**Product:** a heavy-payload six-axis industrial arm that rides on a floor track, with a first gripper.

**Who needs it and why**
- Body and machining plants that move heavy parts between neighbouring stations with one arm.
- Volume: 400 a year.

**Work**
- Payload 210 kg, centre of gravity 140 mm ahead of the tool flange.
- Reach 2,700 mm from the first axis to the wrist centre.
- No dead sector round the base.
- Wrist tilts at least 110° each way.
- Speed: at least 75°/s on the three main axes, 90°/s on the wrist axes.
- Repeatability ±0.2 mm.
- Track: at least 1.8 m of travel at 1.6 m/s.
- First gripper: parts up to 5 kg, held even if the air fails.

**Site**
- Floor length, all included: 5.0 m at most.
- Mass with track: 3.5 t at most.
- Indoors, 10 to 45 °C, with dust and splashing. Electrical boxes and connectors IP65.
- A technician of 100 kg may step on the carriage covers.

**Safety and service**
- A full-speed run into the end of the track or of a main axis, at full payload, may spoil only parts that are quick to change.
- No axis sinks when the power fails.
- Every axis can be set to zero again on site with hand tools.

**Must fit**
- Tool flange ISO 9409-1-160-6-M10.
- Concrete floor with anchors.
- Our separate control cabinet: 400 V three-phase servo outputs, 24 V, motor angles by RS-485.
- Plant air at 6 bar.

**Maker**
- A robot builder with machining, sheet-metal, welding, painting and assembly shops. It buys from foundries, forges, moulders, extruders, gear and spring makers, electronics assemblers and catalogue houses.

**Design reasoning**

**What 210 kg at 2.7 m asks of each axis**

The worst pose is the arm stretched out level. From the shoulder axis (A2) the load's centre is 1,250 + 1,101 + 370 = 2,720 mm away, so the payload asks 210 × 9.81 × 2.72 = 5.6 kN m. I estimate the arm's own weight at another 6.2, which makes 11.8 kN m. The elbow (A3) sees 3.0 kN m from the payload and about 0.9 from the wrist. The tilt axis (A5) sees 210 × 9.81 × 0.37 = 0.76 kN m. About the upright axis (A1) the stretched arm has an inertia of about 3,400 kg m².

**A link on one side, a forearm in the middle**

The shoulder reducer and most of its motor fill a drum 628 mm across and 370 long. A two-sided link would have to straddle it and wall in the motor, so I use one link on the right. The reducers' main bearings then carry the overhung arm, and the link also twists. A closed cast box suits that.

The elbow motor sits at the elbow. Driving the elbow from the shoulder through a parallelogram would keep that motor low, but it adds joints and restricts how far the forearm folds.

Each kilogram at the wrist centre costs A2 23 N m. The large castings from the elbow outward are therefore aluminium A356. Base, column and link are ductile iron.

**Holding the link up**

A 36 N m servo through 235:1 gives A2 about 6,700 N m after losses, with 17,500 allowed at peak. Without help, 11.8 kN m is beyond the continuous rating.
- A counterweight 0.5 m behind the axis would need 1.6 t.
- A steel spring that pulls 34 to 43 kN over 168 mm has a rate near 52 N/mm, so it would need 650 mm of preload.
- A hydraulic cylinder on a nitrogen accumulator does it with 0.63 l of oil.

Bore 80 and rod 40 leave 3,770 mm². At 113 bar that pulls 42.6 kN on a lever of 184 mm, or 7.8 kN m with the link level. A2 keeps 4.0 there. In its worst pose, with the link part-way down, I estimate under 5.4. A bursting disc opens at 190 bar.

**Three wrist axes through one forearm**

Three 16 kg motors at the wrist would add 1.1 kN m at A2. They stand behind the elbow instead and drive three shafts, one inside another: Ø45, Ø30 and Ø20. These lie 55 mm below the elbow axis, so the Ø38 elbow shaft crosses above them with 13.5 mm to spare.

Belts, mitre gears and cycloidal reducers of 179, 161 and 97:1 follow. The reducers come last, so play in belts and mitre gears is divided by their ratio. The rated torques are 1,600, 1,200 and 840 N m.

An aluminium arm grows more than the steel shafts in it. Over 742 mm and 40 K the difference is 0.36 mm, and the rear bearing of the outer shaft can slide 1 mm. The tilt housing's large bearing loses its press fit at about 30 °C, so a circlip keeps it in.

**More than one turn, with the leads in the middle**

A1 has a hollow reducer with its motor 155 mm off centre on a gear pair. Leads rise through a tube with a clear mouth of 78 mm. Leads wound round the outside would need slack for a whole turn and would foul the stop.

A fixed stop would leave a dead sector. A lug on the column therefore pushes a sliding block, which travels 99 mm each way where ±185° needs 97.

**Running into the stops**

Springs or rubber throw the arm back, so the main axes end on metal that crushes and is then replaced.
- **A1** carries ½ × 3,400 × 1.5² = 3.8 kJ. An aluminium tube should fold at about 54 kN over 70 mm.
- **A2** brings about 2.7 kJ. Soft aluminium blocks give at 90 to 110 kN.
- **A3** brings about 650 J, and its drive adds 490. Turned cups take 40 kN × 30 mm = 1,200 J.
- **The track** moves about 2,280 kg. At 1.89 m/s that is 4.1 kJ, and the motor adds up to 1.4. Two hydraulic buffers at each end take 6.8.

**A track that stays inside five metres**

A ball screw Ø50 with 40 mm lead would need 2,400 rpm for 1.6 m/s, and over 4 m it whirls below 900. A rack has no such limit. A servo, a 7:1 gearbox and a 96 mm pinion push with 4.7 kN.

With the arm across the track, about 14.6 kN m over rails 588 apart puts 6.2 kN on each of four blocks, and weight adds 2.8. The size 35 blocks are rated at 142 kN static.

The bed is welded from hollow section, which saves mass over a solid or cast one. It comes in four lengths of 1,040 mm that fit our mill, each on six anchored levelling feet.

**Making 400 a year**

The large hollow shapes are sand castings on cores. Moulds for pressure casting make no sense at this number, and weldments would need many curved plates. Sand asks for draft (mostly 2°), walls of 11 to 14 mm in the column, link and arm, and 3 to 5 mm of stock on machined faces. The reducer and motor seats at shoulder and elbow are bored in line in one set-up.

Flat covers and brackets are laser-cut, and some are folded. The connector boxes are sawn from hollow section and welded. Rods, bearers, the hood's ribs and posts, crush tubes and crush blocks are sawn from stock. Shafts and pins are turned or cut from ground bar. Motors, reducers, bearings, belts, mitre gears, rails and the gripper are bought.

**Leads, oil and zero**

An energy chain beside the bed feeds two gasketed boxes behind the base. Their lids are 6 mm thick, with screws at most 70 mm apart. One box holds the board that reads seven resolvers and reports by RS-485. Two conduits run up the link, and a coil of lead at the wrist allows for A4's turning.

There are no encoders on the outputs. Instead each of the seven axes has a sprung pin that finds a notch, read with a dial gauge. A lubricator feeds the eight blocks and the rack.

**Order of assembly and service**

1. Level the bed, then fit rails, carriage and track drive.
2. Join column, A1 reducer and base, and bolt them to the carriage.
3. Fit the shoulder drive, then the link.
4. Build the wrist on the bench, join it to the forearm, and hang both on the link.
5. Pin in the cylinder and charge it.
6. Draw in the harness, fill with oil, set zero, and fit gripper and covers.

A hatch in the forearm reaches belts and coupling. The wrist's 16 bolts lie under a removable band.

**Check against the brief**

The model doesn't yet have the changes that this list calls for: it still shows the gripper, the stops on A1, A2 and A3 and the floors of the connector boxes without them.

- Payload: the drives hold it at rest; full-speed cycles are to be tested. A2 needs 5.4 of 6.7 kN m, A3 3.9 of 4.9, A5 about 0.8 of 1.2. The reducer maker must still confirm the tilting loads.
- Reach: met, 2,701 mm. No dead sector: met, ±185°.
- Wrist tilt: met on the bare flange, ±125°. Missed with the supplied gripper, which can touch the fork from 95°. Before the gripper's release the valve block must move inward, the tool plate be shortened and the lead's eyes on plate and fork be moved, until 110° is free; how far has to be worked out.
- Speeds: met by ratio, 84°/s or more on the main axes and 100°/s or more on the wrist.
- Repeatability: to be tested.
- Track: met, 2,110 mm at 1.89 m/s. Length: met, 4,520 mm over the buffers.
- Mass: met at about 3,060 kg, but 15% over my own budget of 2,670.
- Floor: each of the 24 feet has a bonded anchor M16, not yet shown to hold. With the arm across the track, weight alone resists 32 kN × 0.374 m = 12 of the 14.6 kN m, so the anchors are pulled even at rest. Their load in a hard stop must be worked out, for a concrete grade that the buyer has yet to name.
- Hard stops: missed on A1, A2 and A3, to be tested on the track. Where A3 folds, the wrist can strike the link or the drum from 145°, before the buffer. The controller therefore halts A3 at 133°, which costs 22° of fold, but a run past that still ends on the wrist. Before release that buffer must move to meet the link by 135°, as its crush takes 6° and a soft cup a little more. The A1 and A2 figures assume that the drives are already cut, that of A3 counts only rated torque, and those of A2 and A3 leave out gravity. At peak torque A1 brings 3.8 + 12.2 × 0.15 = 5.6 kJ. With gravity, A2 brings 2.7 + (17.5 + 4.0) × 0.1 = 4.9 kJ, where its blocks take 110 kN × 25 mm = 2.8, and A3 0.65 + (12.2 + 3.9) × 0.1 = 2.3 kJ, so tube, blocks and cups fall short. All three must be made to take this and what the spinning rotors add, and be tested, with all lugs worked out anew. On the track the buffers take the energy, but stopping within their 100 mm means about 18 m/s². With the arm across the track, the payload alone then puts 210 × 18 × 3.07 = 11.6 kN m on A1, and the arm's own mass takes that past the 12.2 allowed. What A1's reducer and brake survive must be worked out before release, and the buffers given a longer stroke if it is too little.
- Power failure: every motor has a brake. A2's must hold 5,400 / 235 = 23 N m, to be tested.
- Gripper: met at rest. Springs keep 450 N a jaw, which at a friction of 0.1 holds 9 kg. In motion, check valves in the valve block must keep the cylinder's air in as well; to be tested in a hard stop.
- Temperature: fits and shaft growth allow for it; to be tested. IP65: missed so far on the boxes. The power box's floor has six open holes of 4.2 mm, and the screws through both floors have no seals. The holes must be left out and the screws sealed, then all boxes and connectors are to be tested.
- Stepping on covers: to be tested, at the free edges too. The bearers hold, at 93 MPa. Two of the three short ones divide a deck span of 750 mm, which a step in the middle could bend for good, into three of 250. The widest span left is 440: 981 × 0.44 / 4 = 108 N m on a strip about 450 wide and 3 thick makes 160 MPa. The hood's top, held only at its edges, would bend too. Two ribs beneath it, 40 × 8, take a step at 94 MPa, and two posts over a bearer carry its rear corners.
- Flange: met, six M10 on a 160 mm circle round a 100 H7 centre. Supply: met, with leads for 400 V and 24 V and a hose for the 6 bar air in the chain. Signals: missed so far, as the resolver board is only an outline and its circuit is still to be designed. Zero on site: met.
- Volume: suits the processes; not costed.

One more weak spot remains. The column's A1 seat ring is 43 mm thick on a 15 mm wall, and the first casting must be examined there for voids.

design.py (build123d, millimetres) builds the pieces and their assembly, and ends with product, the parts list, where each made piece names the folder of its shop programs. Its other words: bodies: what moves as one, the first standing still; joins: how the copies of a body hold; joints: a tree, each at 0 in the pose drawn; flexible: thin and springy; stops: copies that meet at the end of a range; loops: pins that close a linkage; couples: gears, screws, belts and cables; followers: pushed along until they touch; cables: drawn only; order: each copy with the way it comes from, and how far; show: about six seconds of the product at work; stands: false if it is held, hung or bolted down; mounted: what a wall, door or bench holds; pushed: stays until it is moved on; yearly: how many are made in a year; spec: the ratings, loads, sizes and flows of such a product; drives: what moves each axis; tools: tool points with their payload. Part 1 of 5:

FILE: design.py
"""Six-axis arm for 210 kg at 2700 mm, with its gripper, on a carriage and a 4 m section of floor track."""
import math
from collections import defaultdict, namedtuple
from functools import cache

from build123d import *


# ---------------------------------------------------------------- axes
# Each link has its own frame: x forward, y to the robot's left, z up, with the link arm upright and the forearm level.
FOOT_Z = 330
A2_X, A2_Z = 350, 750
LINK = 1250
FORE, DROP = 1100, 55
HAND = 230
SWIVEL, LEAN, RISE, TILT, SPIN = -45, 32, 95, 90, 40
STOCK, END_STOCK = 3, 5  # on machined faces of castings, and on those that stand upright in the mould
FIT = 0.04  # off a pilot's diameter
PILOT_FIT = 0.2  # play of a large milled pilot or seat
PRESS, BEARING_FIT, KEY_FIT = 0.07, 0.012, 0.03  # interference of bushes, of bearing rings, and of keys in P9 seats
BORE_FIT = 0.14  # on a milled bore for a pilot whose size is given

WORLD = Location()
BASE = Pos(0, 0, FOOT_Z)
COLUMN = BASE * Rot(0, 0, SWIVEL)
LINK_ARM = COLUMN * Pos(A2_X, 0, A2_Z) * Rot(0, -LEAN, 0)
ARM = LINK_ARM * Pos(0, 0, LINK) * Rot(0, LEAN - RISE, 0)
WRIST = ARM * Pos(FORE, 0, -DROP)
SWING = WRIST * Rot(0, TILT, 0)


# ---------------------------------------------------------------- work planes, named by the way they face
def top(z, x=0, y=0):
    return Plane((x, y, z), (1, 0, 0), (0, 0, 1))


def under(z, x=0, y=0):
    return Plane((x, y, z), (1, 0, 0), (0, 0, -1))


def right(y, x=0, z=0):
    return Plane((x, y, z), (1, 0, 0), (0, -1, 0))


def left(y, x=0, z=0):
    return Plane((x, y, z), (1, 0, 0), (0, 1, 0))


def front(x, y=0, z=0):
    return Plane((x, y, z), (0, 1, 0), (1, 0, 0))


def rear(x, y=0, z=0):
    return Plane((x, y, z), (0, 1, 0), (-1, 0, 0))


def polar(r, angle, centre=(0, 0)):
    return centre[0] + r * math.cos(math.radians(angle)), centre[1] + r * math.sin(math.radians(angle))


def spun(point, angle):
    return (*polar(point[1], angle + 90, polar(point[0], angle)), *point[2:])


def ring(r, count, first=0):
    return tuple(polar(r, first + 360 * k / count) for k in range(count))


def grid(xs, ys):
    return tuple((x, y) for x in xs for y in ys)


def radial(at, r, angle, z=0):
    """Faces outward from the axis of a plane."""
    return Plane(at.from_local_coords((*polar(r, angle), z)), at.z_dir, at.from_local_coords(polar(1, angle)) - at.origin)


# ---------------------------------------------------------------- features
PITCH = {3: 0.5, 4: 0.7, 5: 0.8, 6: 1, 8: 1.25, 10: 1.5, 12: 1.75, 16: 2, 20: 2.5, 24: 3}
CLEAR = {3: 3.4, 4: 4.5, 5: 5.5, 6: 6.6, 8: 9, 10: 11, 12: 13.5, 16: 17.5, 20: 22, 24: 25}
CLINCH = {4: (5.4, 7.9, 2), 6: (8.7, 11, 4)}  # shank, body, height
PORT_PITCH = 1.5
CENTRE = ((0, 0),)
CUT = Mode.SUBTRACT
# d and depth are the drill's; thread is the tapped length; head is a counterbore (d, depth); sink a countersink's mouth; ream the drill before a reamer;
# fine a pitch other than the coarse one; nut the thread of a clinch nut behind the hole
Holes = namedtuple("Holes", "at spots d depth tap thread head sink ream fine nut", defaults=(0, 0, None, 0, 0, 0, 0))
Seat = namedtuple("Seat", "at d floor top spigot lead", defaults=(0, 0))  # a machined round recess, which may leave a spigot standing or have a lead-in at its mouth
LEAD_SLOPE, POINT_SLOPE = math.tan(math.radians(60)), math.tan(math.radians(59))  # of a lead-in for a seal, and of a drill's point


def tapped(at, spots, m, thread):
    return Holes(at, spots, round(m - PITCH[m] + 0.01, 1), thread + 3 * PITCH[m], m, thread)


def oil_port(at, spots, m, thread, depth):
    return Holes(at, spots, m - PORT_PITCH, depth, m, thread, fine=PORT_PITCH)


def clinched(at, spots, m, wall):
    return Holes(at, spots, CLINCH[m][0], wall, nut=m)


def clearance(at, spots, m, depth, head=None):
    return Holes(at, spots, CLEAR[m], depth, head=head)


def reamed(at, spots, d, depth):
    return Holes(at, spots, d, depth, ream=round(d - 0.2, 1) if d <= 13 else math.ceil(2 * d - 1) / 2 if d <= 25 else d)


def notch(at):
    """The cone that a mastering pin drops into."""
    return Holes(at, CENTRE, 6, 0.5)


def outline(points):
    """A polygon through (x, y) or (x, y, corner radius); a negative radius is a chamfer."""
    turn = sum(a[0] * b[1] - a[1] * b[0] for a, b in zip(points, [*points[1:], points[0]]))
    with BuildSketch() as sketch:
        Polygon(*[p[:2] for p in (points if turn > 0 else points[::-1])], align=None)
        for p in points:
            if p[2:] and p[2]:
                (fillet if p[2] > 0 else chamfer)(sketch.vertices().sort_by_distance((*p[:2], 0))[0], abs(p[2]))
    return sketch.sketch


def box(x0, x1, y0, y1, r=0):
    return [(x0, y0, r), (x1, y0, r), (x1, y1, r), (x0, y1, r)]


def slab(shape, at, height, taper=0, mode=Mode.ADD):
    extrude(at * (outline(shape) if isinstance(shape, list) else shape), height, taper=taper, mode=mode)


def turned(profile, at=Plane.XY, mode=Mode.ADD):
    """Revolves (radius, height) points about the plane's normal."""
    revolve(Plane(at.origin, at.x_dir, -at.y_dir) * outline(profile), Axis(at.origin, at.z_dir), mode=mode)


def disc(d, z0, z1, at=Plane.XY, bore=0, mode=Mode.ADD):
    turned(box(bore / 2, d / 2, z0, z1), at, mode)


def boss(d, z0, z1, at=Plane.XY, edge=0, mode=Mode.ADD):
    """A cast boss, d at its end z1, with 2 degrees of draft."""
    turned([(0, z0), (d / 2 + abs(z1 - z0) * math.tan(math.radians(2)), z0), (d / 2, z1, edge), (0, z1)], at, mode)


def machine(seats):
    for seat in seats:
        disc(seat.d, seat.floor, seat.top, seat.at, seat.spigot, CUT)
        if seat.lead:
            turned([(seat.d / 2 - 1, 0), (seat.d / 2 - 1, -(seat.lead + 1) * LEAD_SLOPE), (seat.d / 2 + seat.lead, 0)], seat.at, CUT)


def drill(*groups):
    """Threads are drawn at their major diameter; blind holes end in the drill's point."""
    tools = []
    for h in groups:
        r, mouth = (h.ream or h.d) / 2, (h.tap or h.d) / 2
        profile = [(h.head[0] / 2, 0), (h.head[0] / 2, -h.head[1]), (mouth, -h.head[1])] if h.head else [(h.sink / 2, 0), (mouth, mouth - h.sink / 2)] if h.sink else [(mouth, 0)]
        profile += [(radius, -(h.thread or h.depth)) for radius in (mouth, r) if r < mouth]
        with BuildPart() as tool:
            turned([(0, 0), *profile, (r, -h.depth), (0, -h.depth - r / POINT_SLOPE)])
        tools += [h.at * Pos(*spot) * tool.part for spot in h.spots]
    add(tools, mode=CUT)


def section(x, y0, y1, z0, z1, n):
    """The outline across X, widest at Z = 0, where the mould parts. n: 2 an ellipse, 6 nearly square."""
    full = (2 ** (-1 / n) - 2 ** -0.5) / 0.23
    side, corner, edges = 0.414 + 0.586 * full, 0.776 + 0.224 * full, []
    for high in (z1, z0):
        for half in ((y1 - y0) / 2, (y0 - y1) / 2):
            lean = math.copysign(high, half) * math.tan(math.radians(min(2 * (n - 2), 2)))
            edges.append(Edge.make_bezier(*[(x, (y0 + y1) / 2 + u * (half - lean * v), v * high) for u, v in ((1, 0), (1, side), (corner, corner), (side, 1), (0, 1))]))
    return Wire(edges)


def flowing(rows, at, count=14):
    """A smooth solid through rows (x, y0, y1, z0, z1, n), lofted at even steps on curves that never overshoot them."""
    steps = [b[0] - a[0] for a, b in zip(rows, rows[1:])]
    rates = [[(v - u) / h for u, v in zip(a, b)] for a, b, h in zip(rows, rows[1:], steps)]
    slopes = [rates[0], *([2 * p * q / (p + q) if p * q > 0 else 0 for p, q in zip(a, b)] for a, b in zip(rates, rates[1:])), rates[-1]]
    wires = []
    for i in range(count):
        s, k = i * sum(steps) / (count - 1), 0
        while k < len(steps) - 1 and s > steps[k]:
            s, k = s - steps[k], k + 1
        t, h = s / steps[k], steps[k]
        wires.append(at * section(*[(1 + 2 * t) * (1 - t) ** 2 * a + t * (1 - t) ** 2 * h * p + t * t * (3 - 2 * t) * b + t * t * (t - 1) * h * q
                                    for a, b, p, q in zip(rows[k], rows[k + 1], slopes[k], slopes[k + 1])]))
    return Solid.make_loft(wires)


def inset(rows, wall):
    return [(x, y0 + wall, y1 - wall, z0 + wall, z1 - wall, n) for x, y0, y1, z0, z1, n in rows]


# ---------------------------------------------------------------- sizes of the drives
# A motor's flange face is z = 0, its shaft points to +z.
Motor = namedtuple("Motor", "side length pilot circle screw shaft stub kg")
MAIN_MOTOR = Motor(192, 300, 180, 215, 12, 38, 80, 33)
WRIST_MOTOR = Motor(155, 275, 130, 165, 10, 32, 58, 16)
MOTOR_FLANGE = 14
MOTOR_SEAL = Seat(top(4), 52, -7, 0)  # DIN 3760, in a main motor's pilot: those of A1 and A2, whose shafts end in oil, have a seal in it
# A reducer's case flange runs from z = 0 to thick, its body from -back to ahead, and its output face is at z = out.
# case_ring and out_ring: radius, count, screw. through: the output screws pass through the carrier from behind.
Reducer = namedtuple("Reducer", "flange thick body back ahead out carrier case_ring out_ring sleeve through kg")
A1_GEAR = Reducer(490, 30, 420, 30, 100, 120, 380, (228, 24, 12), (160, 16, 16), 150, False, 92)
A2_GEAR = Reducer(444, 25, 380, 105, 45, 55, 340, (207, 36, 12), (148, 24, 16), 70, False, 88)
A3_GEAR = Reducer(500, 25, 360, 20, 105, 122, 330, (235, 36, 12), (146, 24, 16), 70, False, 66)
A4_GEAR = Reducer(230, 15, 198, 8, 72, 85, 176, (107, 12, 8), (72, 12, 10), 70, True, 16)
A5_GEAR = Reducer(196, 12, 164, 6, 48, 62, 146, (90.5, 12, 8), (58, 12, 10), 50, True, 9)
A6_GEAR = A5_GEAR._replace(out_ring=(61, 8, 10), through=False)
HUB_PILOT = 240  # recess in the carrier of A1
MODULE, PINION_TEETH, CENTRE_TEETH = 2.5, 34, 90
A1_MOTOR_ANGLE = 135
A1_MOTOR_AT = polar(MODULE * (PINION_TEETH + CENTRE_TEETH) / 2, A1_MOTOR_ANGLE)


def bolt_ring(spec):
    return ring(spec[0], spec[1], 180 / spec[1])


def motor_ring(motor, first=45):
    return ring(motor.circle / 2, 4, first)


def dowel_ring(gear):
    return ring(gear.carrier / 2 - 9, 2)


# ---------------------------------------------------------------- mastering
# Each axis has a cartridge whose sprung pin, pushed in by a dial gauge, finds a notch in the other link: link arm upright, forearm and hand level, facing the hood.
GAUGE_STUD, GAUGE_BOLTS = 10, ((78, 0), (100, 0))  # the stud is as long as a bracket is thick; a bracket's screws, from the cartridge
A1_GAUGE = Plane((0, 360, 332.6), (1, 0, 0), (0, *polar(1, 78.3)))  # square to the column's skirt
POST_R, POST_H = 356, 314
A2_GAUGE_AT = (-248, 169)
A3_GAUGE_ANGLE = 150
A4_GAUGE_PAD = top(149, -503)
A5_GAUGE_X = 132
A6_GAUGE_ANGLE, A6_GAUGE_X, A6_GAUGE_R = 27, 208, 106
TRACK_GAUGE_AT = (-12, -690)

# ---------------------------------------------------------------- base
FOOT_T, GUARD_R, GUARD_T = 30, 425, 2
A1_SEAT_Z = 270
A1_OUT_Z = A1_SEAT_Z - A1_GEAR.out
BASE_ROOF = 32
FOOT_BOLTS = tuple(polar(470, corner + side) for corner in (45, 135, 225, 315) for side in (-6, 6))
FOOT_PINS, FOOT_PIN_SUNK = (polar(470, 45), polar(470, 225)), 32
STOP_Y = -460
STOP_BOLTS, STOP_DOWELS = grid((-150, -50, 50, 150), (STOP_Y,)), grid((-100, 100), (STOP_Y,))
BOX_AT = ((-105, 550), (105, 550))
BOX_BOLTS = grid((-68, 68), (0,))
GUARD_ANGLES = (-60, -22, 22, 60)
GUARD_SCREW_Z = 48
BASE_WINDOW_Z = 68
FOOT_SEAT_Z = FOOT_T - 2
TUBE_SEAL = (130, 13)  # DIN 3760 round the cable tube: it keeps A1's oil in
HUB_GROOVE = Seat(top(A1_OUT_Z), 272, -3.1, 0, 261)  # for an O ring 260 x 4 inside the carrier's screws
DRAIN_R, DRAIN_ANGLE, DRAIN_Z, DRAIN_SUNK = 95, 45, 132, 32  # the taper plug sits deep, with 9 of wall round it
HARNESS_BOLTS, HARNESS_SEATS = ((-58, 0), (58, 0)), ((-22, 48), (26, 28))  # where the two bundles lie in their clamps
BASE_CLAMP = under(A1_OUT_Z - BASE_ROOF, 0, 105)
BASE_EARTH = top(FOOT_T, -190, 425)
BASE_HOLES = {
    "foot": clearance(top(FOOT_T), FOOT_BOLTS, 24, FOOT_T),
    "pin mouths": Holes(under(0), tuple((x, -y) for x, y in FOOT_PINS), 19.5, 5, sink=28.5),
    "pins": reamed(top(FOOT_T), FOOT_PINS, 20.07, FOOT_T + 2)._replace(ream=19.5),
    "carrier": clearance(top(A1_OUT_Z), bolt_ring(A1_GEAR.out_ring), 16, BASE_ROOF),
    "stop": tapped(top(FOOT_T), STOP_BOLTS, 16, FOOT_T + 4),
    "stop dowels": reamed(top(FOOT_T), STOP_DOWELS, 12, 19),
    "drain": oil_port(radial(top(0), 228, DRAIN_ANGLE, DRAIN_Z), CENTRE, 16, DRAIN_SUNK + 13, 138),
    "sump": Holes(top(A1_OUT_Z + 5), (polar(DRAIN_R, DRAIN_ANGLE),), 10, A1_OUT_Z + 5 - DRAIN_Z),
    "clamp": tapped(BASE_CLAMP, HARNESS_BOLTS, 8, 18),
    "earth": tapped(BASE_EARTH, CENTRE, 6, 18),
    "post": reamed(top(FOOT_T), ((POST_R, 0),), 20.1, FOOT_T + 2),
    "boxes": tapped(top(FOOT_T), tuple((x + u, y + v) for x, y in BOX_AT for u, v in BOX_BOLTS), 8, 18),
    **{f"guard {a + half}": tapped(radial(top(0), GUARD_R - GUARD_T, a + half, GUARD_SCREW_Z), CENTRE, 6, 20) for half in (0, 180) for a in GUARD_ANGLES},
}
BASE_SEATS = [Seat(top(A1_OUT_Z), 440, 0, 10, HUB_PILOT - PILOT_FIT), Seat(under(A1_OUT_Z - BASE_ROOF), 352, 0, 5), Seat(top(A1_OUT_Z + 5), TUBE_SEAL[0], -TUBE_SEAL[1], 1),
              *(Seat(top(FOOT_SEAT_Z, *spot), 50, 0, 2) for spot in FOOT_BOLTS)]


@cache
def base_skin():
    with BuildPart() as part:
        with BuildSketch() as foot:
            Circle(GUARD_R + 6)
            with PolarLocations(445, 4, 45):
                RectangleRounded(130, 180, 35)
            with Locations((0, -445)):
                RectangleRounded(390, 140, 20)
            with Locations((0, 490)):
                RectangleRounded(420, 280, 20)
        slab(foot.sketch, top(-STOCK), FOOT_T + STOCK, 2)
        turned([(0, 10), (330, 10), (330, FOOT_T), (300, FOOT_T, 30), (208, A1_OUT_Z - 4, 10), (196, A1_OUT_Z - 4), (194, A1_OUT_Z + STOCK), (HUB_PILOT / 2 + 4, A1_OUT_Z + STOCK),
                (HUB_PILOT / 2 + 3, A1_OUT_Z + 5), (0, A1_OUT_Z + 5)])
        turned([(407, FOOT_T), (GUARD_R - GUARD_T, FOOT_T), (GUARD_R - GUARD_T - 0.6, 62), (408, 62)])
    return part.part


@cache
def base_room():
    roof = A1_OUT_Z - BASE_ROOF - STOCK
    with BuildPart() as part:
        turned([(0, -40), (296, -40), (298, 0), (210, roof, 15), (60, roof, 10), (60, 190), (0, 190)])
        slab(box(-85, 85, -30, 30, 25), left(190, 0, BASE_WINDOW_Z), 130)  # the harness leaves to the rear
    return part.part


@cache
def make_base():
    with BuildPart() as part:
        add(base_skin())
        add(base_room(), mode=CUT)
        split(bisect_by=Plane.XY)
        machine([*BASE_SEATS, HUB_GROOVE])
        drill(*BASE_HOLES.values())
    return part.part


# ---------------------------------------------------------------- column
RIM_R, RIM_Z = 432, 285
TUB = [(320, -385, 385, -230, 300, 2.3), (357, -460, 390, -140, 287, 2.5), (400, -565, 410, -84, 280, 2.6), (454, -625, 450, -64, 272, 2.6), (530, -655, 470, -62, 266, 2.6),
       (590, -640, 470, -62, 262, 2.6)]  # height, back, front, right, left, fullness
TUB_AXES = Plane((0, 0, 0), (0, 0, 1), (0, 1, 0))
TUB_FLOOR, A1_MOTOR_Z, COLUMN_WALL = 380, 400, 12
DRUM_R, DRUM_FACE, DRUM_END = 314, 70, 300
GROOVE_R, GROOVE_FLOOR = 284, 45
A2_SEAT_Y, POT_FLOOR, A2_MOTOR_Y = -25, 85, 115
HAUNCH_R = 256  # a haunch leaves 22 of iron behind the corner of the reducer's seat
DRUM_RIBS = (27, -54)
RIM_HAUNCH = 22  # leads the drum's wall into its rim
FEED_RIBS, FEED_RIB_T = (124, 236), 32  # in the motor's well: through them the risers on the motor's pad feed the reducer's seat and the drum's rim
SHOULDER = right(0, A2_X, A2_Z)
PIVOT = (-610, 545)  # of the counterbalance
PIVOT_FACE, PIVOT_PIN, BALANCE_Y = -139, 50, -170
TUBE_D, TUBE_Z, TUBE_COLLAR_Z = 90, 128, 364
CONDUITS = (80, 64)
CONDUIT_PORTS = ((-470, 442), (-368, 430))
# In each port a rubber bush holds the conduit by its corrugations; its bead catches behind the wall
BUSH_WALL, BUSH_LENGTH, BUSH_BEAD, BUSH_CATCHES = 7, 45, (1.5, 8), (-35, -44.5)
STRIP_R, STRIP_ANGLES = 254, (-100, -65, -47, -30)
CRUSH_BLOCK = 55  # soft aluminium, 40 x 25: it gives at 110 kN, and takes the 2.7 kJ of A2 at full speed in 25
A2_STOPS = ((60.5, -1), (225.5, 1))  # the blocks' faces, 1.5 degrees past A2's range, and the way to their lugs
PIN_GROOVE = (12, 23)  # the counterbalance's pins slide into H7 bores by hand, and set screws in this groove keep them in
PIVOT_SUNK = 70
A1_LUG = (-478, -433, 232)
TUB_CLAMP = Plane((-300, 50, TUB_FLOOR), (0, -1, 0), (0, 0, 1))
COLUMN_HOLES = {
    "A1 case": tapped(under(A1_SEAT_Z), bolt_ring(A1_GEAR.case_ring), 12, 24),
    "A1 motor": tapped(top(A1_MOTOR_Z, *A1_MOTOR_AT), motor_ring(MAIN_MOTOR, 0), 12, 21),
    "A2 case": tapped(right(A2_SEAT_Y, A2_X, A2_Z), bolt_ring(A2_GEAR.case_ring), 12, 24),
    "A2 motor": tapped(left(A2_MOTOR_Y, A2_X, A2_Z), motor_ring(MAIN_MOTOR), 12, 19),
    "strip": tapped(SHOULDER.offset(GROOVE_FLOOR), tuple(polar(STRIP_R, a) for a in STRIP_ANGLES), 6, 12),
    "gauge": tapped(A1_GAUGE, CENTRE, 8, 16),
    "notch": notch(right(-DRUM_FACE, A2_X + A2_GAUGE_AT[0], A2_Z + A2_GAUGE_AT[1])),
    "crush blocks": tapped(SHOULDER.offset(GROOVE_FLOOR), tuple(spun((STRIP_R, way * CRUSH_BLOCK / 2), a) for a, way in A2_STOPS), 6, 12),
    "clamp": tapped(TUB_CLAMP, HARNESS_BOLTS, 8, 18),
    "keeper": tapped(top(PIVOT[1] + 63, PIVOT[0], PIVOT_FACE + PIVOT_SUNK - sum(PIN_GROOVE) / 2), CENTRE, 10, 42),
    "pivot": Holes(right(PIVOT_FACE, *PIVOT), CENTRE, PIVOT_PIN - 0.5, PIVOT_SUNK + 1),
    "A1 oil": oil_port(top(TUB_FLOOR), (polar(176, 85), polar(172, 190)), 16, 12, 30),
    "A2 oil": oil_port(left(A2_MOTOR_Y, A2_X, A2_Z), ring(150, 2, 90), 16, 12, 32),
}
COLUMN_SEATS = [
    Seat(under(A1_SEAT_Z), 510, 0, 5), Seat(under(A1_SEAT_Z), A1_GEAR.body + PILOT_FIT, -32, 0), Seat(under(TUBE_COLLAR_Z), 104, 0, 3), Seat(under(TUBE_COLLAR_Z), TUBE_D + BORE_FIT, -40, 0),
    Seat(top(A1_MOTOR_Z, *A1_MOTOR_AT), 256, 0, 5), Seat(top(A1_MOTOR_Z, *A1_MOTOR_AT), MAIN_MOTOR.pilot + BORE_FIT, -6, 0),
    Seat(right(A2_SEAT_Y, A2_X, A2_Z), 450, 0, 22), Seat(right(PIVOT_FACE, *PIVOT), 132, 0, 5), Seat(left(A2_MOTOR_Y, A2_X, A2_Z), 350, 0, 5),
]
# The seats of reducer (h7) and motor (j6) are H7, bored in line from the reducer's side: the two axes lie within 0.03
A2_BORES = (Seat(right(A2_SEAT_Y, A2_X, A2_Z), A2_GEAR.body, -22, 0), Seat(right(POT_FLOOR, A2_X, A2_Z), MAIN_MOTOR.pilot, POT_FLOOR - A2_MOTOR_Y - STOCK - 1, 0))


@cache
def column_skin():
    with BuildPart() as part:
        turned([(0, A1_SEAT_Z - STOCK), (250, A1_SEAT_Z - STOCK), (250, RIM_Z - 5), (RIM_R, RIM_Z, -2), (RIM_R, 305, 8), (413, 308, -2), (406, 323, 6), (300, 345, 120), (236, 395, 40), (0, 403)])
        add(flowing(TUB, TUB_AXES))
        disc(DRUM_R + GROOVE_R, 20, 200, SHOULDER, mode=CUT)
        turned([(0, -DRUM_END), (DRUM_R - 8, -DRUM_END, 45), (DRUM_R, 0), (DRUM_R - 2, DRUM_FACE, 8), (GROOVE_R + 1, DRUM_FACE, -2), (GROOVE_R, GROOVE_FLOOR, -2),
                (222, GROOVE_FLOOR), (221, STOCK - A2_SEAT_Y), (0, STOCK - A2_SEAT_Y)], SHOULDER)  # drum
        turned([(0, -20), (63, -20, 10), (64, 0), (60, STOCK - PIVOT_FACE), (0, STOCK - PIVOT_FACE)], right(0, *PIVOT))  # tail boss
        slab([polar(232, -17), polar(298, -13), polar(298, 8), polar(232, 10)], SHOULDER.offset(GROOVE_FLOOR - 2), DRUM_FACE - GROOVE_FLOOR + 1, 3)  # bridge across the groove
        for a, way in A2_STOPS:
            slab([spun(p, a) for p in box(226, 284, way * CRUSH_BLOCK, way * 92, 3)], SHOULDER.offset(GROOVE_FLOOR - 2), DRUM_FACE - GROOVE_FLOOR + 1, 2)
        outer, inner, low = A1_LUG
        for way in (1, -1):  # the lug that pushes the trailing stop hangs down beside the guard
            slab([(outer, low, 2), (inner, low, 2), (inner, RIM_Z + 2), (-375, RIM_Z + 2), (-375, 376), (outer, 376)], right(0), 25 * way, 2)
        for at, size in ((right(-10, 275, 385), (215, 52)), (right(-240, 213, 320), (46, 40))):  # rib under the drum
            with BuildSketch(at):
                SlotOverall(*size, rotation=46)
        loft()
        for a in DRUM_RIBS:  # low ribs that fade out along the drum
            for y, r, size in ((0, DRUM_R - 6, 10), (250, DRUM_R - 13, 7)):
                with BuildSketch(right(y, *polar(r, a, (A2_X, A2_Z)))):
                    Circle(size)
            loft()
    return part.part


@cache
def column_rooms():
    with BuildPart() as skirt:
        turned([(0, 225), (414, 235), (414, 293, -3), (398, 297), (394, 312, -3), (297, 333), (258, 362), (222, 362, -8), (222, 325, -5), (250, 308, -5), (250, A1_SEAT_Z - STOCK),
                (A1_GEAR.body / 2 - STOCK, A1_SEAT_Z - STOCK), (A1_GEAR.body / 2 - STOCK, 362, -5), (0, 362)])
        disc(TUBE_D - 2 * STOCK, 350, 420)
        disc(100, 350, 420, top(0, *A1_MOTOR_AT))
        slab([(252, -70, 30), (356, -70, 30), (356, 90, 30), (335, 170, 30), (252, 170, 30)], top(300), 66)
    with BuildPart() as tub:
        add(flowing([*inset(TUB[1:], COLUMN_WALL + 2), (630, -610, 450, -46, 244, 2.6)], TUB_AXES, 11))
        slab([(-800, 300), (500, 300), (500, TUB_FLOOR), (-440, TUB_FLOOR, 60), (-800, 600)], right(400), 800, mode=CUT)
        disc(2 * DRUM_R + 2, -400, 200, SHOULDER, mode=CUT)
        # a deck and a web tie the tail boss to both walls and the floor
        slab(box(-800, -460, 572, 700, 6), right(400), 800, mode=CUT)
        slab([(-800, 380), (-500, 380), (-540, 480, 60), (-500, 580), (-800, 580)], right(20), 18, mode=CUT)
        disc(134, -24, 200, right(0, *PIVOT), mode=CUT)
        boss(116, 370, A1_MOTOR_Z - 2, mode=CUT)
        boss(250, 370, A1_MOTOR_Z + STOCK, top(0, *A1_MOTOR_AT), mode=CUT)
        for d, port in zip(CONDUITS, CONDUIT_PORTS):
            boss(d + 6, 0, 130, right(0, *port))
        disc(PIVOT_PIN - 10, -40, 170, right(0, *PIVOT))
    with BuildPart() as motor_well:
        turned([(0, -DRUM_END - 40), (252, -DRUM_END - 40), (255, -DRUM_END + 12), (DRUM_R - 20, -DRUM_END + 12, -22), (DRUM_R - 12, 26, -RIM_HAUNCH), (HAUNCH_R, 26), (210, -25),
                (208, -A2_MOTOR_Y + 4, -10), (173, -A2_MOTOR_Y + 4), (171, -A2_MOTOR_Y - STOCK), (0, -A2_MOTOR_Y - STOCK)], SHOULDER)
        for a in FEED_RIBS:
            for y, r, half in ((-30, DRUM_R + 16, FEED_RIB_T / 2 + 3), (A2_MOTOR_Y - 5, 230, FEED_RIB_T / 2)):
                with BuildSketch(right(y, A2_X, A2_Z)):
                    add(outline([spun(p, a) for p in box(196, r, -half, half, 6)]))
            loft(mode=CUT)
        turned([(0, 70), (A2_GEAR.body / 2 - 5, 70), (A2_GEAR.body / 2 - STOCK, 6), (194, 4), (194, -POT_FLOOR, -4),
                (MAIN_MOTOR.pilot / 2 - STOCK, -POT_FLOOR), (MAIN_MOTOR.pilot / 2 - STOCK, -130), (0, -130)], SHOULDER)
    return skirt.part, tub.part, motor_well.part


@cache
def column_casting():
    with BuildPart() as part:
        add(column_skin())
        for room in column_rooms():
            add(room, mode=CUT)
    return part.part


@cache
def make_column():
    with BuildPart() as part:
        add(column_casting())
        machine([*COLUMN_SEATS, *A2_BORES])
        drill(*COLUMN_HOLES.values())
        disc(PIVOT_PIN, -PIVOT_SUNK, 0, COLUMN_HOLES["pivot"].at, mode=CUT)
    return part.part


# ---------------------------------------------------------------- link arm
LINK_R = (232, 215)  # at the shoulder and at the elbow
LINK_PARTING, CROWN_Y, CROWN_R, LINK_WALL = -200, -472, 135, 11
A2_OUT_Y = A2_SEAT_Y - A2_GEAR.out
A3_SEAT_Y = -110
A3_OUT_Y = A3_SEAT_Y - A3_GEAR.out
LINK_BACK = (-86, -185)  # the side toward the arm, at the shoulder and at the elbow
CHEEK_Y, LONG_SEAT_Y, SHORT_SEAT_Y, ELBOW_SEAT_Y = -235, -215, -115, -266
STEP = -95
LINK_PIN_OUT = 14  # of the pins in both carriers
CHEEK_T, CHEEK_TOP, CHEEK_HALF, CHEEK_BLEND = 20, 150, 217, 80  # the cheek ties the hub to both side walls, and its upper edge sweeps into them
EYE, EYE_PIN, EYE_SLOT = (-170, -70), 40, 60
EYE_PADS, EYE_GAP, EYE_MOUTH = 56, 54, 215  # a pad on each cheek is milled, from the mouth's side, at its distance from the face of A2
CONE_SEAT = (32, 2.5)  # under each screw a drill's point makes a true seat for a coned washer
EYE_SUNK = 146
LONG_SCREWS = tuple(polar(A2_GEAR.out_ring[0], -52.5 + 15 * k) for k in range(15))
SHORT_SCREWS = tuple(polar(A2_GEAR.out_ring[0], -82.5 - 15 * k) for k in range(3))
A2_LUG, A3_LUG = (152, 168), (-73, -62)  # the stop lugs, from and to
A3_STOP_R = 300
CROWN_PADS = (527, 612)
LINK_CLAMP = right(CHEEK_Y, 0, 190)
CLAMP_BOLTS = ((-94, 0), (94, 0))
LINK_HOLES = {
    "long": clearance(right(LONG_SEAT_Y), LONG_SCREWS, 16, A2_OUT_Y - LONG_SEAT_Y),
    "short": clearance(right(SHORT_SEAT_Y), SHORT_SCREWS, 16, A2_OUT_Y - SHORT_SEAT_Y),
    "elbow": clearance(right(ELBOW_SEAT_Y, 0, LINK), bolt_ring(A3_GEAR.out_ring), 16, A3_OUT_Y - ELBOW_SEAT_Y),
    "A2 dowels": reamed(left(A2_OUT_Y), dowel_ring(A2_GEAR), 12.07, 17),
    "A3 dowels": reamed(left(A3_OUT_Y, 0, LINK), dowel_ring(A3_GEAR), 12.07, 17),
    "clamp": tapped(LINK_CLAMP, CLAMP_BOLTS, 8, 18),
    "equipment": tapped(right(CROWN_Y - 4, 0, CROWN_PADS[0]), ((-28, 0), (28, 0)), 8, 18),
    "keeper": tapped(radial(right(CHEEK_Y + EYE_SUNK, *EYE), 61, 215, sum(PIN_GROOVE) / 2), CENTRE, 10, 45),
    "bracket": tapped(left(LINK_BACK[0], *A2_GAUGE_AT), GAUGE_BOLTS, 6, 13),
    "gauge": tapped(radial(right(LINK_PARTING, 0, LINK), LINK_R[1], A3_GAUGE_ANGLE), CENTRE, 8, 24),
}
CONE_SEATS = [Holes(LINK_HOLES[name].at, LINK_HOLES[name].spots, *CONE_SEAT) for name in ("long", "short", "elbow")]


def sector(r0, r1, a, b, corner=6):
    """On the link's back, from where its angles are seen mirrored."""
    return [polar(r, -angle) + (corner,) for r, angle in ((r0, a), (r1, a), (r1, b), (r0, b))]


def link_plan(wall):
    with BuildSketch() as plan:
        low, high = (r - wall for r in LINK_R)
        slant = math.degrees(math.asin((low - high) / LINK))
        with BuildLine():
            a = ThreePointArc(polar(low, 180 - slant), (0, -low), polar(low, slant))
            b = ThreePointArc(polar(high, slant, (0, LINK)), (0, LINK + high), polar(high, 180 - slant, (0, LINK)))
            Line(a @ 1, b @ 0)
            Line(b @ 1, a @ 0)
        make_face()
    return plan.sketch


def link_beam(wall):
    """The crowned beam, or with a wall the room in it."""
    with BuildPart() as part:
        slab(link_plan(wall), right(LINK_PARTING), LINK_PARTING - CROWN_Y - wall, 10)
        fillet(part.edges().group_by(Axis.Y)[0], CROWN_R - wall)
        slab(link_plan(wall), right(LINK_PARTING), -130, 2)
        slab([(0, -300), (LINK_BACK[0] - wall, -300), (LINK_BACK[0] - wall, 310, 600), (LINK_BACK[1] - wall, 800, 600), (LINK_BACK[1] - wall, 1500), (0, 1500)], front(-300), 600, mode=CUT)
    return part.part


def eye_lug(mode=Mode.ADD):
    with BuildSketch() as lug:
        SlotCenterPoint((EYE[0] + 50, EYE[1] + 35), EYE, 126)
    for face in (LINK_BACK[0], CHEEK_Y):
        slab(lug.sketch, right(LINK_PARTING), LINK_PARTING - face, 2, mode)


@cache
def link_skin():
    with BuildPart() as part:
        add(link_beam(0))
        slab([(-500, 335), (CHEEK_Y, 70, 200), (CHEEK_Y, -300), (-500, -300)], front(-300), 600, mode=CUT)  # scoop at the shoulder
        slab([(-500, 985), (-438, 1050, 100), (-335, LINK, 600), (-275, 1500), (-500, 1500)], front(-300), 600, mode=CUT)  # scoop at the elbow
        boss(A2_GEAR.carrier + 4, -100, A2_OUT_Y + STOCK, left(0))
        eye_lug()
        slab(sector(200, 292, A2_LUG[0] - 2, A2_LUG[1] + 6, 10), left(LINK_PARTING), LINK_BACK[0] - LINK_PARTING - 1, 2)
        slab(sector(230, 280, *A2_LUG), left(LINK_BACK[0] - 3), 40, 2)
        slab(sector(A3_STOP_R - 28, A3_STOP_R + 28, *A3_LUG), left(LINK_BACK[1] - 2, 0, LINK), 42, 2)
        for z in CROWN_PADS:
            slab(box(-44, 44, -24, 24, 16), right(CROWN_Y + 2, 0, z), 6, 20)
    return part.part


@cache
def link_rooms(stock=0):
    with BuildPart() as beam:
        add(link_beam(LINK_WALL))
        slab([(0, -300), (CHEEK_Y, -300), (CHEEK_Y, 20), (0, 20)], front(-300), 300, mode=CUT)
        with BuildSketch(mode=Mode.PRIVATE) as web:
            Rectangle(600, 600)
            add(outline(box(-CHEEK_HALF, CHEEK_HALF, CHEEK_TOP, LINK, CHEEK_BLEND)), mode=CUT)
        slab(web.sketch, right(CHEEK_Y + CHEEK_T), CHEEK_T, mode=CUT)
        slab([spun(p, -LEAN) for p in box(-300, 300, -300, STEP + 14)], right(0), -CHEEK_Y, mode=CUT)
        disc(348, 0, -CHEEK_Y, right(0), mode=CUT)
        for x, _ in CLAMP_BOLTS:
            boss(30, -150, 0, right(CHEEK_Y, x, LINK_CLAMP.origin.Z), mode=CUT)
        disc(150, 0, 152, right(0, *polar(228, sum(A2_LUG) / 2)), mode=CUT)
        boss(100, 150, 215, right(0, *polar(A3_STOP_R, sum(A3_LUG) / 2, (0, LINK))), 8, CUT)
        slab([(0, LINK - 50), (ELBOW_SEAT_Y + 4, LINK - 50), (ELBOW_SEAT_Y + 4, 1500), (0, 1500)], front(-300), 600, mode=CUT)
        turned([(0, 150), (212, 150), (200, -ELBOW_SEAT_Y - 4, 15), (168, -ELBOW_SEAT_Y - 4), (166, -ELBOW_SEAT_Y), (126, -ELBOW_SEAT_Y), (125, -ELBOW_SEAT_Y - 4), (118, -ELBOW_SEAT_Y - 4),
                (114, 284, 6), (0, 284)], right(0, 0, LINK), CUT)
        with BuildSketch(mode=Mode.PRIVATE) as trench:  # for the long screws
            SlotArc(Edge.make_circle(A2_GEAR.out_ring[0], start_angle=-53, end_angle=158), 38)
        slab(trench.sketch, right(LONG_SEAT_Y), 30)
    with BuildPart() as hub_room:
        turned([(0, 50), (127, 50), (124, 200, 8), (114, 202, 4), (112, 221, 8), (0, 221)], right(0))
        slab([spun(p, -LEAN) for p in ((-300, -300), (300, -300), (300, STEP + 14), (-30, STEP + 14), (-300, STEP + 90))], right(0), 300, mode=CUT)
    with BuildPart() as shoulder:
        slab([spun(p, -LEAN) for p in box(-300, 300, -300, STEP)], right(0), 300)
        disc(372, 0, -SHORT_SEAT_Y, right(0), mode=CUT)
        eye_lug(CUT)
        slab([polar(75, 28, EYE) + (60,), polar(300, 115, EYE), polar(300, 208, EYE), polar(300, 300, EYE)], right(BALANCE_Y + EYE_SLOT / 2), EYE_SLOT)  # the rod swings in here
        for cheek in (right(BALANCE_Y, *EYE), left(BALANCE_Y, *EYE)):
            disc(EYE_PADS, EYE_GAP / 2 - stock, EYE_SLOT / 2, cheek, mode=CUT)
        turned([(0, 40), (160, 40), (180, -A2_OUT_Y - stock), (0, -A2_OUT_Y - stock)], right(0))
        add(hub_room.part)
    with BuildPart() as elbow:
        face, r = -A3_OUT_Y - stock, A3_GEAR.carrier / 2
        turned([(0, 150), (198, 150), (198, -LINK_BACK[1]), (186, 4 - A3_OUT_Y, 4), (r, 4 - A3_OUT_Y, 2), (r, face), (100, face), (100, 4 - A3_OUT_Y), (96, 270, 10), (0, 270)], right(0, 0, LINK))
    return beam.part, shoulder.part, elbow.part


@cache
def make_link_arm():
    with BuildPart() as part:
        add(link_skin())
        for room in link_rooms():
            add(room, mode=CUT)
        disc(EYE_PIN, 70, 250, right(0, *EYE), mode=CUT)
        drill(*LINK_HOLES.values())
        drill(*CONE_SEATS)
    return part.part


# ---------------------------------------------------------------- arm
ARM_REAR, ARM_NOSE, ARM_R, ARM_WALL = -300, 480, 146, 12
ARM_ROWS = [(ARM_REAR - END_STOCK, -318, 212, -100, 100, 7), (-150, -288, 250, -104, 104, 5), (0, -266, 262, -105, 105, 4), (130, -243, 228, -106, 106, 3.4), (250, -215, 135, -120, 120, 2.8),
            (360, -203, 96, -141, 141, 2.2), (ARM_NOSE + END_STOCK, -DROP - ARM_R, -DROP + ARM_R, -ARM_R, ARM_R, 2)]  # along, bottom, top, left, right, fullness
ARM_AXIS = front(0, 0, -DROP)
SPIGOT, SPIGOT_LENGTH, NOSE_BORE, NOSE_T = 240, 8, 220, 38
A3_PAD_Y, A3_MOTOR_Y = 95, 125
MOTOR_PITCH = 168
BULKHEAD_X, BULKHEAD_T, A4_BEARING_X = -169, 30, -162
A4_FLOAT = 1  # the fork locates the steel shafts; their rear bearing is set against its circlip, and slides forward in an H7 seat as the arm warms
PLATE_BOLTS = grid((-88, 88), (-168, -84, 0, 84, 168))
PLATE_DOWELS = ((-88, 42), (88, -42))
WRIST_BOLTS, WRIST_DOWEL = bolt_ring((130, 16)), ((130, 0),)  # M10 of class 10.9 pull with 30 kN each, 137 MPa under their hardened washers; an emergency stop asks 7
HATCH = left(108, -218, -DROP)  # over the belts and the coupling
HATCH_WINDOW, HATCH_BOLTS = box(-48, 48, -130, 130, 20), (*grid((-59, 59), (-55, 55)), (0, -140), (0, 140))
A3_BUFFER_Y = -152
# A cup of 6063-T6 under each buffer begins to fold in a groove, at 50 kN, and goes on at about 40: it takes 1200 J in 30.
# Payload and arm at full speed bring 650 J, and the drive's rated torque 490 more
CUP_D, CUP_WALL, CUP_FLOOR, CUP_H, CUP_GROOVE, BUFFER_T = 50, 2, 5, 48, (49, 33, 37), 8
A3_STOPS, A3_SETBACK, LUG_DRAFT = ((10, -90, 62), (71, 90, 70)), 26, 1.2  # angle, the way the buffer faces, the lug's thickness
A3_BUFFER_SEATS = [Plane(radial(right(A3_BUFFER_Y, *polar(A3_STOP_R, angle)), -A3_SETBACK, angle + way).location * Rot(0, LUG_DRAFT, 0)) for angle, way, _ in A3_STOPS]
ARM_CLAMP = top(152, 335)
STAY_PAD, STAY_BOLTS = left(A3_MOTOR_Y, -46.5, -185), (-50, 50)
ARM_HOLES = {
    "A3 case": tapped(right(A3_SEAT_Y), bolt_ring(A3_GEAR.case_ring), 12, 24),
    "A3 motor": tapped(left(A3_MOTOR_Y), motor_ring(MAIN_MOTOR), 12, 26),
    "clamp": tapped(ARM_CLAMP, CLAMP_BOLTS, 8, 30),
    "eyes": Holes(right(-23), ((-276, 268), (-276, -336)), 18, 46),
    "stay": tapped(STAY_PAD, grid(STAY_BOLTS, (0,)), 8, 20),
    "equipment": tapped(under(-304), ((-60, 0), (-140, 0)), 10, 16),
    "pad eye": Holes(right(-36), ((-100, -292),), 12, 72),
    "sight": oil_port(right(-101, -245, 125), CENTRE, 16, 18, 20),  # a plug over the belt of A4
    "hatch": tapped(HATCH, HATCH_BOLTS, 6, 12),
    **{f"buffer {k}": tapped(seat, CENTRE, 10, 24) for k, seat in enumerate(A3_BUFFER_SEATS)},
    "plate": tapped(rear(ARM_REAR, 0, -DROP), PLATE_BOLTS, 8, 20),
    "plate dowels": reamed(rear(ARM_REAR, 0, -DROP), PLATE_DOWELS, 10, 16),
    "studs": clearance(rear(BULKHEAD_X, 0, -DROP), grid((-55, 55), (-35, 35)), 10, BULKHEAD_T),  # they hold it on the mill
    "wrist": tapped(ARM_AXIS.offset(ARM_NOSE), WRIST_BOLTS, 10, 23),
    "wrist dowel": reamed(ARM_AXIS.offset(ARM_NOSE), WRIST_DOWEL, 10, 16),
}
ARM_SEATS = [
    # the seats of reducer and motor are H7, bored in line from the reducer's side
    Seat(right(A3_SEAT_Y), 516, 0, 16), Seat(right(A3_SEAT_Y), A3_GEAR.body, -22, 0),
    Seat(left(A3_MOTOR_Y), 274, 0, 5), Seat(right(A3_PAD_Y - 5), MAIN_MOTOR.pilot, A3_PAD_Y - A3_MOTOR_Y - 6, 0),
    Seat(ARM_AXIS.offset(ARM_NOSE), 304, 0, SPIGOT_LENGTH + 12, SPIGOT - PILOT_FIT), Seat(ARM_AXIS.offset(ARM_NOSE + SPIGOT_LENGTH), 270, 0, 12),
    Seat(rear(BULKHEAD_X, 0, -DROP), 75 + FIT / 2, BULKHEAD_X - A4_BEARING_X - 16 - A4_FLOAT, 1),
    *(Seat(STAY_PAD.shift_origin(STAY_PAD.from_local_coords((x, 0))), 44, 0, 5) for x in STAY_BOLTS),
]
ARM_GROOVE = Seat(rear(A4_BEARING_X, 0, -DROP), 78, 0, 2.65)  # DIN 472, behind the bearing of the A4 tube


def lug_plan(corners, angle, way):
    """Corners as (radius, distance toward the buffer's face)."""
    return outline([spun((r, t * way / 90, 8), angle) for r, t, *_ in corners])

@cache
def arm_skin():
    with BuildPart() as part:
        add(flowing(ARM_ROWS, Plane.XZ))
        boss(502, 0, STOCK - A3_SEAT_Y, right(0))
        boss(264, 0, A3_MOTOR_Y + STOCK, left(0))
        for seat in ARM_SEATS[-2:]:
            boss(32, -A3_MOTOR_Y, STOCK, seat.at)
        slab(box(-72, 72, -152, 152, 32), HATCH.offset(-40), 40 + STOCK, 2)
        disc(SPIGOT + 2 * STOCK, ARM_NOSE - 10, ARM_NOSE + SPIGOT_LENGTH + END_STOCK, ARM_AXIS)
        for way in (1, -1):  # lifting lugs
            slab([(-296, 190), (-235, 190), (-255, 292, 18), (-296, 292, 18)], right(0), 18 * way, 2)
            slab([(-296, -295), (-235, -295), (-255, -356, 18), (-296, -356, 18)], right(0), 18 * way, 2)
            slab([(-170, -260), (-30, -240), (-36, -304, 12), (-164, -304, 12)], right(0), 34 * way, 3)  # pad for equipment
            slab([(205, 110), (460, 80), (446, ARM_CLAMP.origin.Z), (205, ARM_CLAMP.origin.Z)], right(0), 15 * way, 2)
        for angle, way, thick in A3_STOPS:  # the stop lugs: each spreads into a buttress that stands on the reducer's boss
            for y, flared in ((0, True), (A3_SEAT_Y + 3, True), (A3_BUFFER_Y + CUP_D / 2 + 1, False), (A3_BUFFER_Y - 29, False)):
                draft = (y - A3_BUFFER_Y) * math.tan(math.radians(LUG_DRAFT))
                face, back = draft - A3_SETBACK, -A3_SETBACK - thick - draft
                plan = ([(232 - draft, face + 50), (338 + draft, face + 8), (338 + draft, back), (210 - draft, back - 22)] if flared else
                        [(266 - draft, face), (334 + draft, face), (334 + draft, back), (266 - draft, back)])
                with BuildSketch(right(y)):
                    add(lug_plan(plan, angle, way))
            loft(ruled=True)
    return part.part


@cache
def arm_room():
    with BuildPart() as part:
        add(flowing(inset(ARM_ROWS, ARM_WALL), Plane.XZ))
        slab(box(-200, 200, -400, 400), rear(ARM_REAR + 30), 60, mode=CUT)  # rear flange
        slab(box(-200, 200, -400, 400), front(ARM_NOSE - NOSE_T), 80, mode=CUT)  # nose
        slab(box(-200, 200, -DROP - 60, -DROP + 60), front(BULKHEAD_X), BULKHEAD_T, mode=CUT)  # bearing bridge
        turned([(0, 76), (195, 76), (200, 72), (270, 72), (270, 200), (0, 200)], right(0), CUT)
        disc(264, A3_PAD_Y, 200, left(0), mode=CUT)
        slab(box(-76, 76, -240, 240, 60), rear(ARM_REAR + 40, 0, -DROP), 100)
        for angle, way, thick in A3_STOPS:  # the stop lugs are cored out to boxes
            face, back = -A3_SETBACK, -A3_SETBACK - thick
            slab(lug_plan(box(190, 320, back + 14, face), angle, way), right(-20), 50)
            for y, plan in ((-60, box(250, 318, back + 16, face - 2)), (-96, box(262, 318, back + 16, face - 4)), (-124, box(286, 314, back + 20, face - 20)), (-163, box(287, 313, back + 21, face - 20))):
                with BuildSketch(right(y)):
                    add(lug_plan(plan, angle, way))
            loft(ruled=True)
        disc(66, BULKHEAD_X - 5, BULKHEAD_X + 35, ARM_AXIS)
        disc(NOSE_BORE, ARM_NOSE - NOSE_T - 15, ARM_NOSE + 100, ARM_AXIS)
        slab(HATCH_WINDOW, HATCH.offset(-50), 90)
        disc(270, 60, 100, right(0))
        disc(MAIN_MOTOR.pilot - 2 * STOCK, 0, 150, left(0))
        disc(A3_GEAR.body - 2 * STOCK, -A3_SEAT_Y - 22 + STOCK, 140, right(0))
    return part.part


@cache
def arm_casting():
    with BuildPart() as part:
        add(arm_skin())
        add(arm_room(), mode=CUT)
    return part.part


@cache
def make_arm():
    with BuildPart() as part:
        add(arm_casting())
        slab(box(-150, 150, -400, 400), rear(ARM_REAR), 20, mode=CUT)
        slab(box(-74, 74, -154, 154), HATCH, 5, mode=CUT)
        machine([*ARM_SEATS, ARM_GROOVE])
        drill(*ARM_HOLES.values())
    return part.part


# ---------------------------------------------------------------- wrist housing (z along the forearm, from the arm's nose)
SEAM = -440  # from the wrist centre
A4_OUT_X = SEAM + 5
A4_FLANGE_Z = FORE + A4_OUT_X - A4_GEAR.out - ARM_NOSE
A4_SEAT_Z = A4_FLANGE_Z + A4_GEAR.thick
HOUSING_LENGTH = A4_SEAT_Z + 24
# The wrist's bolts stand free on the housing's front, where a ring spanner reaches them at any angle of A4; a flush band in two halves covers them
BAND_R, BAND_T, BAND_Z, BAND_ARC = 143, 2, (HOUSING_LENGTH - 15, FORE + SEAM - 3 - ARM_NOSE), 179.5
BAND_HALVES, BAND_SCREWS, BAND_SCREW_Z = (45, 225), (-67.5, 67.5), HOUSING_LENGTH - 7
HOUSING_GUIDES = (15, 60)  # for the gripper's lead
HOUSING_HOLES = {
    "arm": clearance(top(HOUSING_LENGTH), WRIST_BOLTS, 10, HOUSING_LENGTH),
    "dowel": reamed(under(0), WRIST_DOWEL, 10.1, 13),
    "notch": notch(radial(top(0), ARM_R - 2.2, 90, FORE + A4_GAUGE_PAD.origin.X - ARM_NOSE)),
    **{f"guide {z}": tapped(radial(top(0), ARM_R - (z - 5) / 52, 45, z), CENTRE, 8, 13) for z in HOUSING_GUIDES},
    **{f"band {half + a}": tapped(radial(top(0), BAND_R - BAND_T, half + a, BAND_SCREW_Z), CENTRE, 4, 11) for half in BAND_HALVES for a in BAND_SCREWS},
    "A4 case": tapped(under(A4_SEAT_Z), bolt_ring(A4_GEAR.case_ring), 8, 28),
}
HOUSING_SEATS = [Seat(under(0), 300, 0, 5), Seat(under(0), SPIGOT, -SPIGOT_LENGTH - 6, 0, lead=1), Seat(under(A4_SEAT_Z), 236, 0, 5), Seat(under(A4_SEAT_Z), A4_GEAR.body + PILOT_FIT, -28, 0)]
HOUSING_FRONT = [Seat(top(HOUSING_LENGTH), 300, 0, 5), Seat(top(BAND_Z[0]), 300, 0, 20, 2 * (BAND_R - BAND_T))]


@cache
def housing_skin():
    with BuildPart() as part:
        turned([(0, -STOCK), (ARM_R, -STOCK), (BAND_R + 0.2, HOUSING_LENGTH + STOCK), (0, HOUSING_LENGTH + STOCK)])
    return part.part


@cache
def housing_room():
    bore, seat = SPIGOT / 2 - STOCK, A4_GEAR.body / 2 - STOCK
    with BuildPart() as part:
        turned([(0, -30), (bore, -30), (bore, SPIGOT_LENGTH), (120.5, SPIGOT_LENGTH + 4), (120.5, A4_SEAT_Z - STOCK, 2), (seat, A4_SEAT_Z - STOCK),
                (seat, HOUSING_LENGTH + 30), (0, HOUSING_LENGTH + 30)])
    return part.part


@cache
def make_wrist_housing():
    with BuildPart() as part:
        add(housing_skin())
        add(housing_room(), mode=CUT)
        machine([*HOUSING_SEATS, *HOUSING_FRONT])
        drill(*HOUSING_HOLES.values())
    return part.part


@cache
def make_wrist_band():
    with BuildPart() as part:
        with BuildSketch(Plane.XZ.rotated((0, 0, -BAND_ARC / 2))):
            add(outline(box(BAND_R - BAND_T, BAND_R, *BAND_Z)))
        revolve(revolution_arc=BAND_ARC)
        drill(*[clearance(radial(top(0), BAND_R, a, BAND_SCREW_Z), CENTRE, 4, 3) for a in BAND_SCREWS])
    return part.part


# ---------------------------------------------------------------- wrist fork, covers, swing housing
FORK_R, FORK_SIDE, FORK_GAP, FORK_REAR, CROTCH = 118, 150, 114, -410, -220
COVER_H, COVER_WALL = 58, 6
A5_CROSS_X, A6_CROSS_X = -344, -268
# Each driving mitre gear has a bearing beside it in the fork: in a ring behind that of A5, and in a boss ahead of that of A6
RING_D, RING_COLLAR, RING_LENGTH, A5_BEARING_X = 80, (92, 4), 30, -420
A6_BEARING_X, A6_BOSS = -242, 42
CARTRIDGE = 70 - FIT  # it slides into the swing housing's bearing, which floats on it: the reducer of A5 locates the housing
ROLLER_AT, ROLLER_D, ROLLER_THROW = (-136, 64), 52, 14  # an eccentric roller on each belt's back takes up 0.8 of its length
CARTRIDGE_BOLTS = ring(42, 4, 45)
COVER_BOLTS = (*grid(range(-360, 0, 80), (-104, 104)), *grid((-396,), (-48, 48)), polar(107.5, -60), polar(107.5, 60))
FORK_GUIDES = grid((-320, -240), (139,))
FORK_HOLES = {
    "A4 carrier": tapped(rear(A4_OUT_X), bolt_ring(A4_GEAR.out_ring), 10, 23),
    "bracket": tapped(A4_GAUGE_PAD, GAUGE_BOLTS, 6, 14),
    "gauge": tapped(left(FORK_GAP + GAUGE_STUD, A5_GAUGE_X), CENTRE, 8, 13),
    "guides": tapped(top(FORK_R + 0.6), FORK_GUIDES, 8, 13),
    "oil": oil_port(top(FORK_R + 4, -280), CENTRE, 16, 12, 22),
    "A5 case": tapped(right(-FORK_SIDE), bolt_ring(A5_GEAR.case_ring), 8, 20),
    "A5 cross": tapped(right(-FORK_SIDE, A5_CROSS_X), CARTRIDGE_BOLTS, 6, 14),
    "A6 cross": tapped(left(FORK_SIDE, A6_CROSS_X), CARTRIDGE_BOLTS, 6, 14),
    "A6 centre": tapped(left(FORK_SIDE), CARTRIDGE_BOLTS, 6, 14),
    "A5 roller": tapped(right(-FORK_SIDE), (ROLLER_AT,), 8, 18),
    "A6 roller": tapped(left(FORK_SIDE), (ROLLER_AT,), 8, 18),
    "right cover": tapped(right(-FORK_SIDE), COVER_BOLTS, 6, 14),
    "left cover": tapped(left(FORK_SIDE), COVER_BOLTS, 6, 14),
}
FORK_SEATS = [
    Seat(rear(SEAM), 296, 0, 12), Seat(rear(SEAM), A4_GEAR.carrier + BORE_FIT, -5, 0),
    Seat(right(-FORK_SIDE), A5_GEAR.body + PILOT_FIT, -38, 0), Seat(right(-FORK_SIDE, A5_CROSS_X), CARTRIDGE + BORE_FIT, -24, 0, lead=1.2),
    Seat(left(FORK_SIDE, A6_CROSS_X), CARTRIDGE + BORE_FIT, -24, 0, lead=1.2), Seat(left(FORK_SIDE), CARTRIDGE + BORE_FIT, -38, 0, lead=1.2),
]
RING_SEATS = [Seat(rear(A4_OUT_X), RING_COLLAR[0] + 0.5, -RING_COLLAR[1], 0), Seat(rear(A4_OUT_X + RING_COLLAR[1]), RING_D, -RING_LENGTH, 0)]
BOSS_HOLE, BOSS_SEAT = Holes(rear(A6_BEARING_X), CENTRE, 31.5, 7.5), Seat(rear(A6_BEARING_X), 32 - BEARING_FIT, -7, 0)
COVER_HOLES = clearance(top(COVER_H), COVER_BOLTS, 6, COVER_H, (11, COVER_H - 14))


def fork_side(wall=0):
    with BuildSketch() as side:
        Circle(FORK_R - wall)
        Rectangle(-FORK_REAR - wall, 2 * (FORK_R - wall), align=(Align.MAX, Align.CENTER))
        fillet(side.vertices().group_by(Axis.X)[0], 45 - wall)
    return side.sketch


@cache
def fork_skin():
    with BuildPart() as part:
        for way in (1, -1):
            slab(fork_side(-4), right(0), way * (FORK_SIDE + STOCK), 1.5)
            slab([(-436, 115), (-345, 115), (-360, A4_GAUGE_PAD.origin.Z), (-436, A4_GAUGE_PAD.origin.Z)], right(0), 13 * way, 1.5)
        slab(box(90, A5_GAUGE_X + 16, -18, 18, 14), left(0), FORK_GAP + GAUGE_STUD, 1.5)
        turned([(0, SEAM - END_STOCK), (ARM_R - 4, SEAM - END_STOCK), (ARM_R - 4, -412, 60), (112, -290), (0, -290)], front(0))
    return part.part


@cache
def fork_gap():
    with BuildPart() as part:
        slab([(CROTCH, -FORK_GAP, 85), (200, -FORK_GAP), (200, FORK_GAP), (CROTCH, FORK_GAP, 85)], top(-180), 360)
        disc(A5_GEAR.body - 2 * STOCK, 100, 170, right(0))
        disc(CARTRIDGE - 2 * STOCK, 100, 170, left(0))
    return part.part


@cache
def fork_room():
    with BuildPart() as part:
        slab(box(-402, CROTCH + 45, -108, 108, 36), right(128), 256)
        slab([(CROTCH - 10, -FORK_GAP - 10, 95), (0, -FORK_GAP - 10), (0, FORK_GAP + 10), (CROTCH - 10, FORK_GAP + 10, 95)], top(-180), 360, mode=CUT)
        boss(A6_BOSS, CROTCH, A6_BEARING_X, front(0), 3, CUT)
        disc(RING_D - 2 * STOCK, SEAM - 50, -390, front(0))
        disc(CARTRIDGE - 2 * STOCK, 100, 190, right(0, A5_CROSS_X))
        disc(CARTRIDGE - 2 * STOCK, 100, 190, left(0, A6_CROSS_X))
    return part.part


@cache
def make_wrist_fork():
    with BuildPart() as part:
        add(fork_skin())
        add([fork_room(), fork_gap()], mode=CUT)
        for face in (right(-FORK_SIDE), left(FORK_SIDE)):
            slab(box(-450, 150, -150, 150), face, 20, mode=CUT)
        machine([*FORK_SEATS, *RING_SEATS, BOSS_SEAT])
        drill(BOSS_HOLE, *FORK_HOLES.values())
    return part.part


@cache
def cover_skin():
    with BuildPart() as part:
        slab(fork_side(), top(-STOCK), COVER_H + STOCK, 3)
        fillet(part.edges().group_by(Axis.Z)[-1], 30)
    return part.part


@cache
def cover_room():
    with BuildPart() as part:
        slab(fork_side(COVER_WALL - 1), top(-22), COVER_H - COVER_WALL + 22, 3)
        fillet(part.edges().group_by(Axis.Z)[-1], 30 - COVER_WALL)
        for spot in COVER_BOLTS:
            boss(19, COVER_H, -25, top(0, *spot), mode=CUT)
        disc(A5_GEAR.flange + 4, -22, 22)
    return part.part


@cache
def make_wrist_cover():
    with BuildPart() as part:
        add(cover_skin())
        add(cover_room(), mode=CUT)
        split(bisect_by=Plane.XY)
        drill(COVER_HOLES)
    return part.part


SWING_R, SWING_SIDE = 105, 108
FLANGE_T = 25
SWING_NOSE = HAND - FLANGE_T - A6_GEAR.out
A5_OUT_Y = -FORK_SIDE - A5_GEAR.thick + A5_GEAR.out
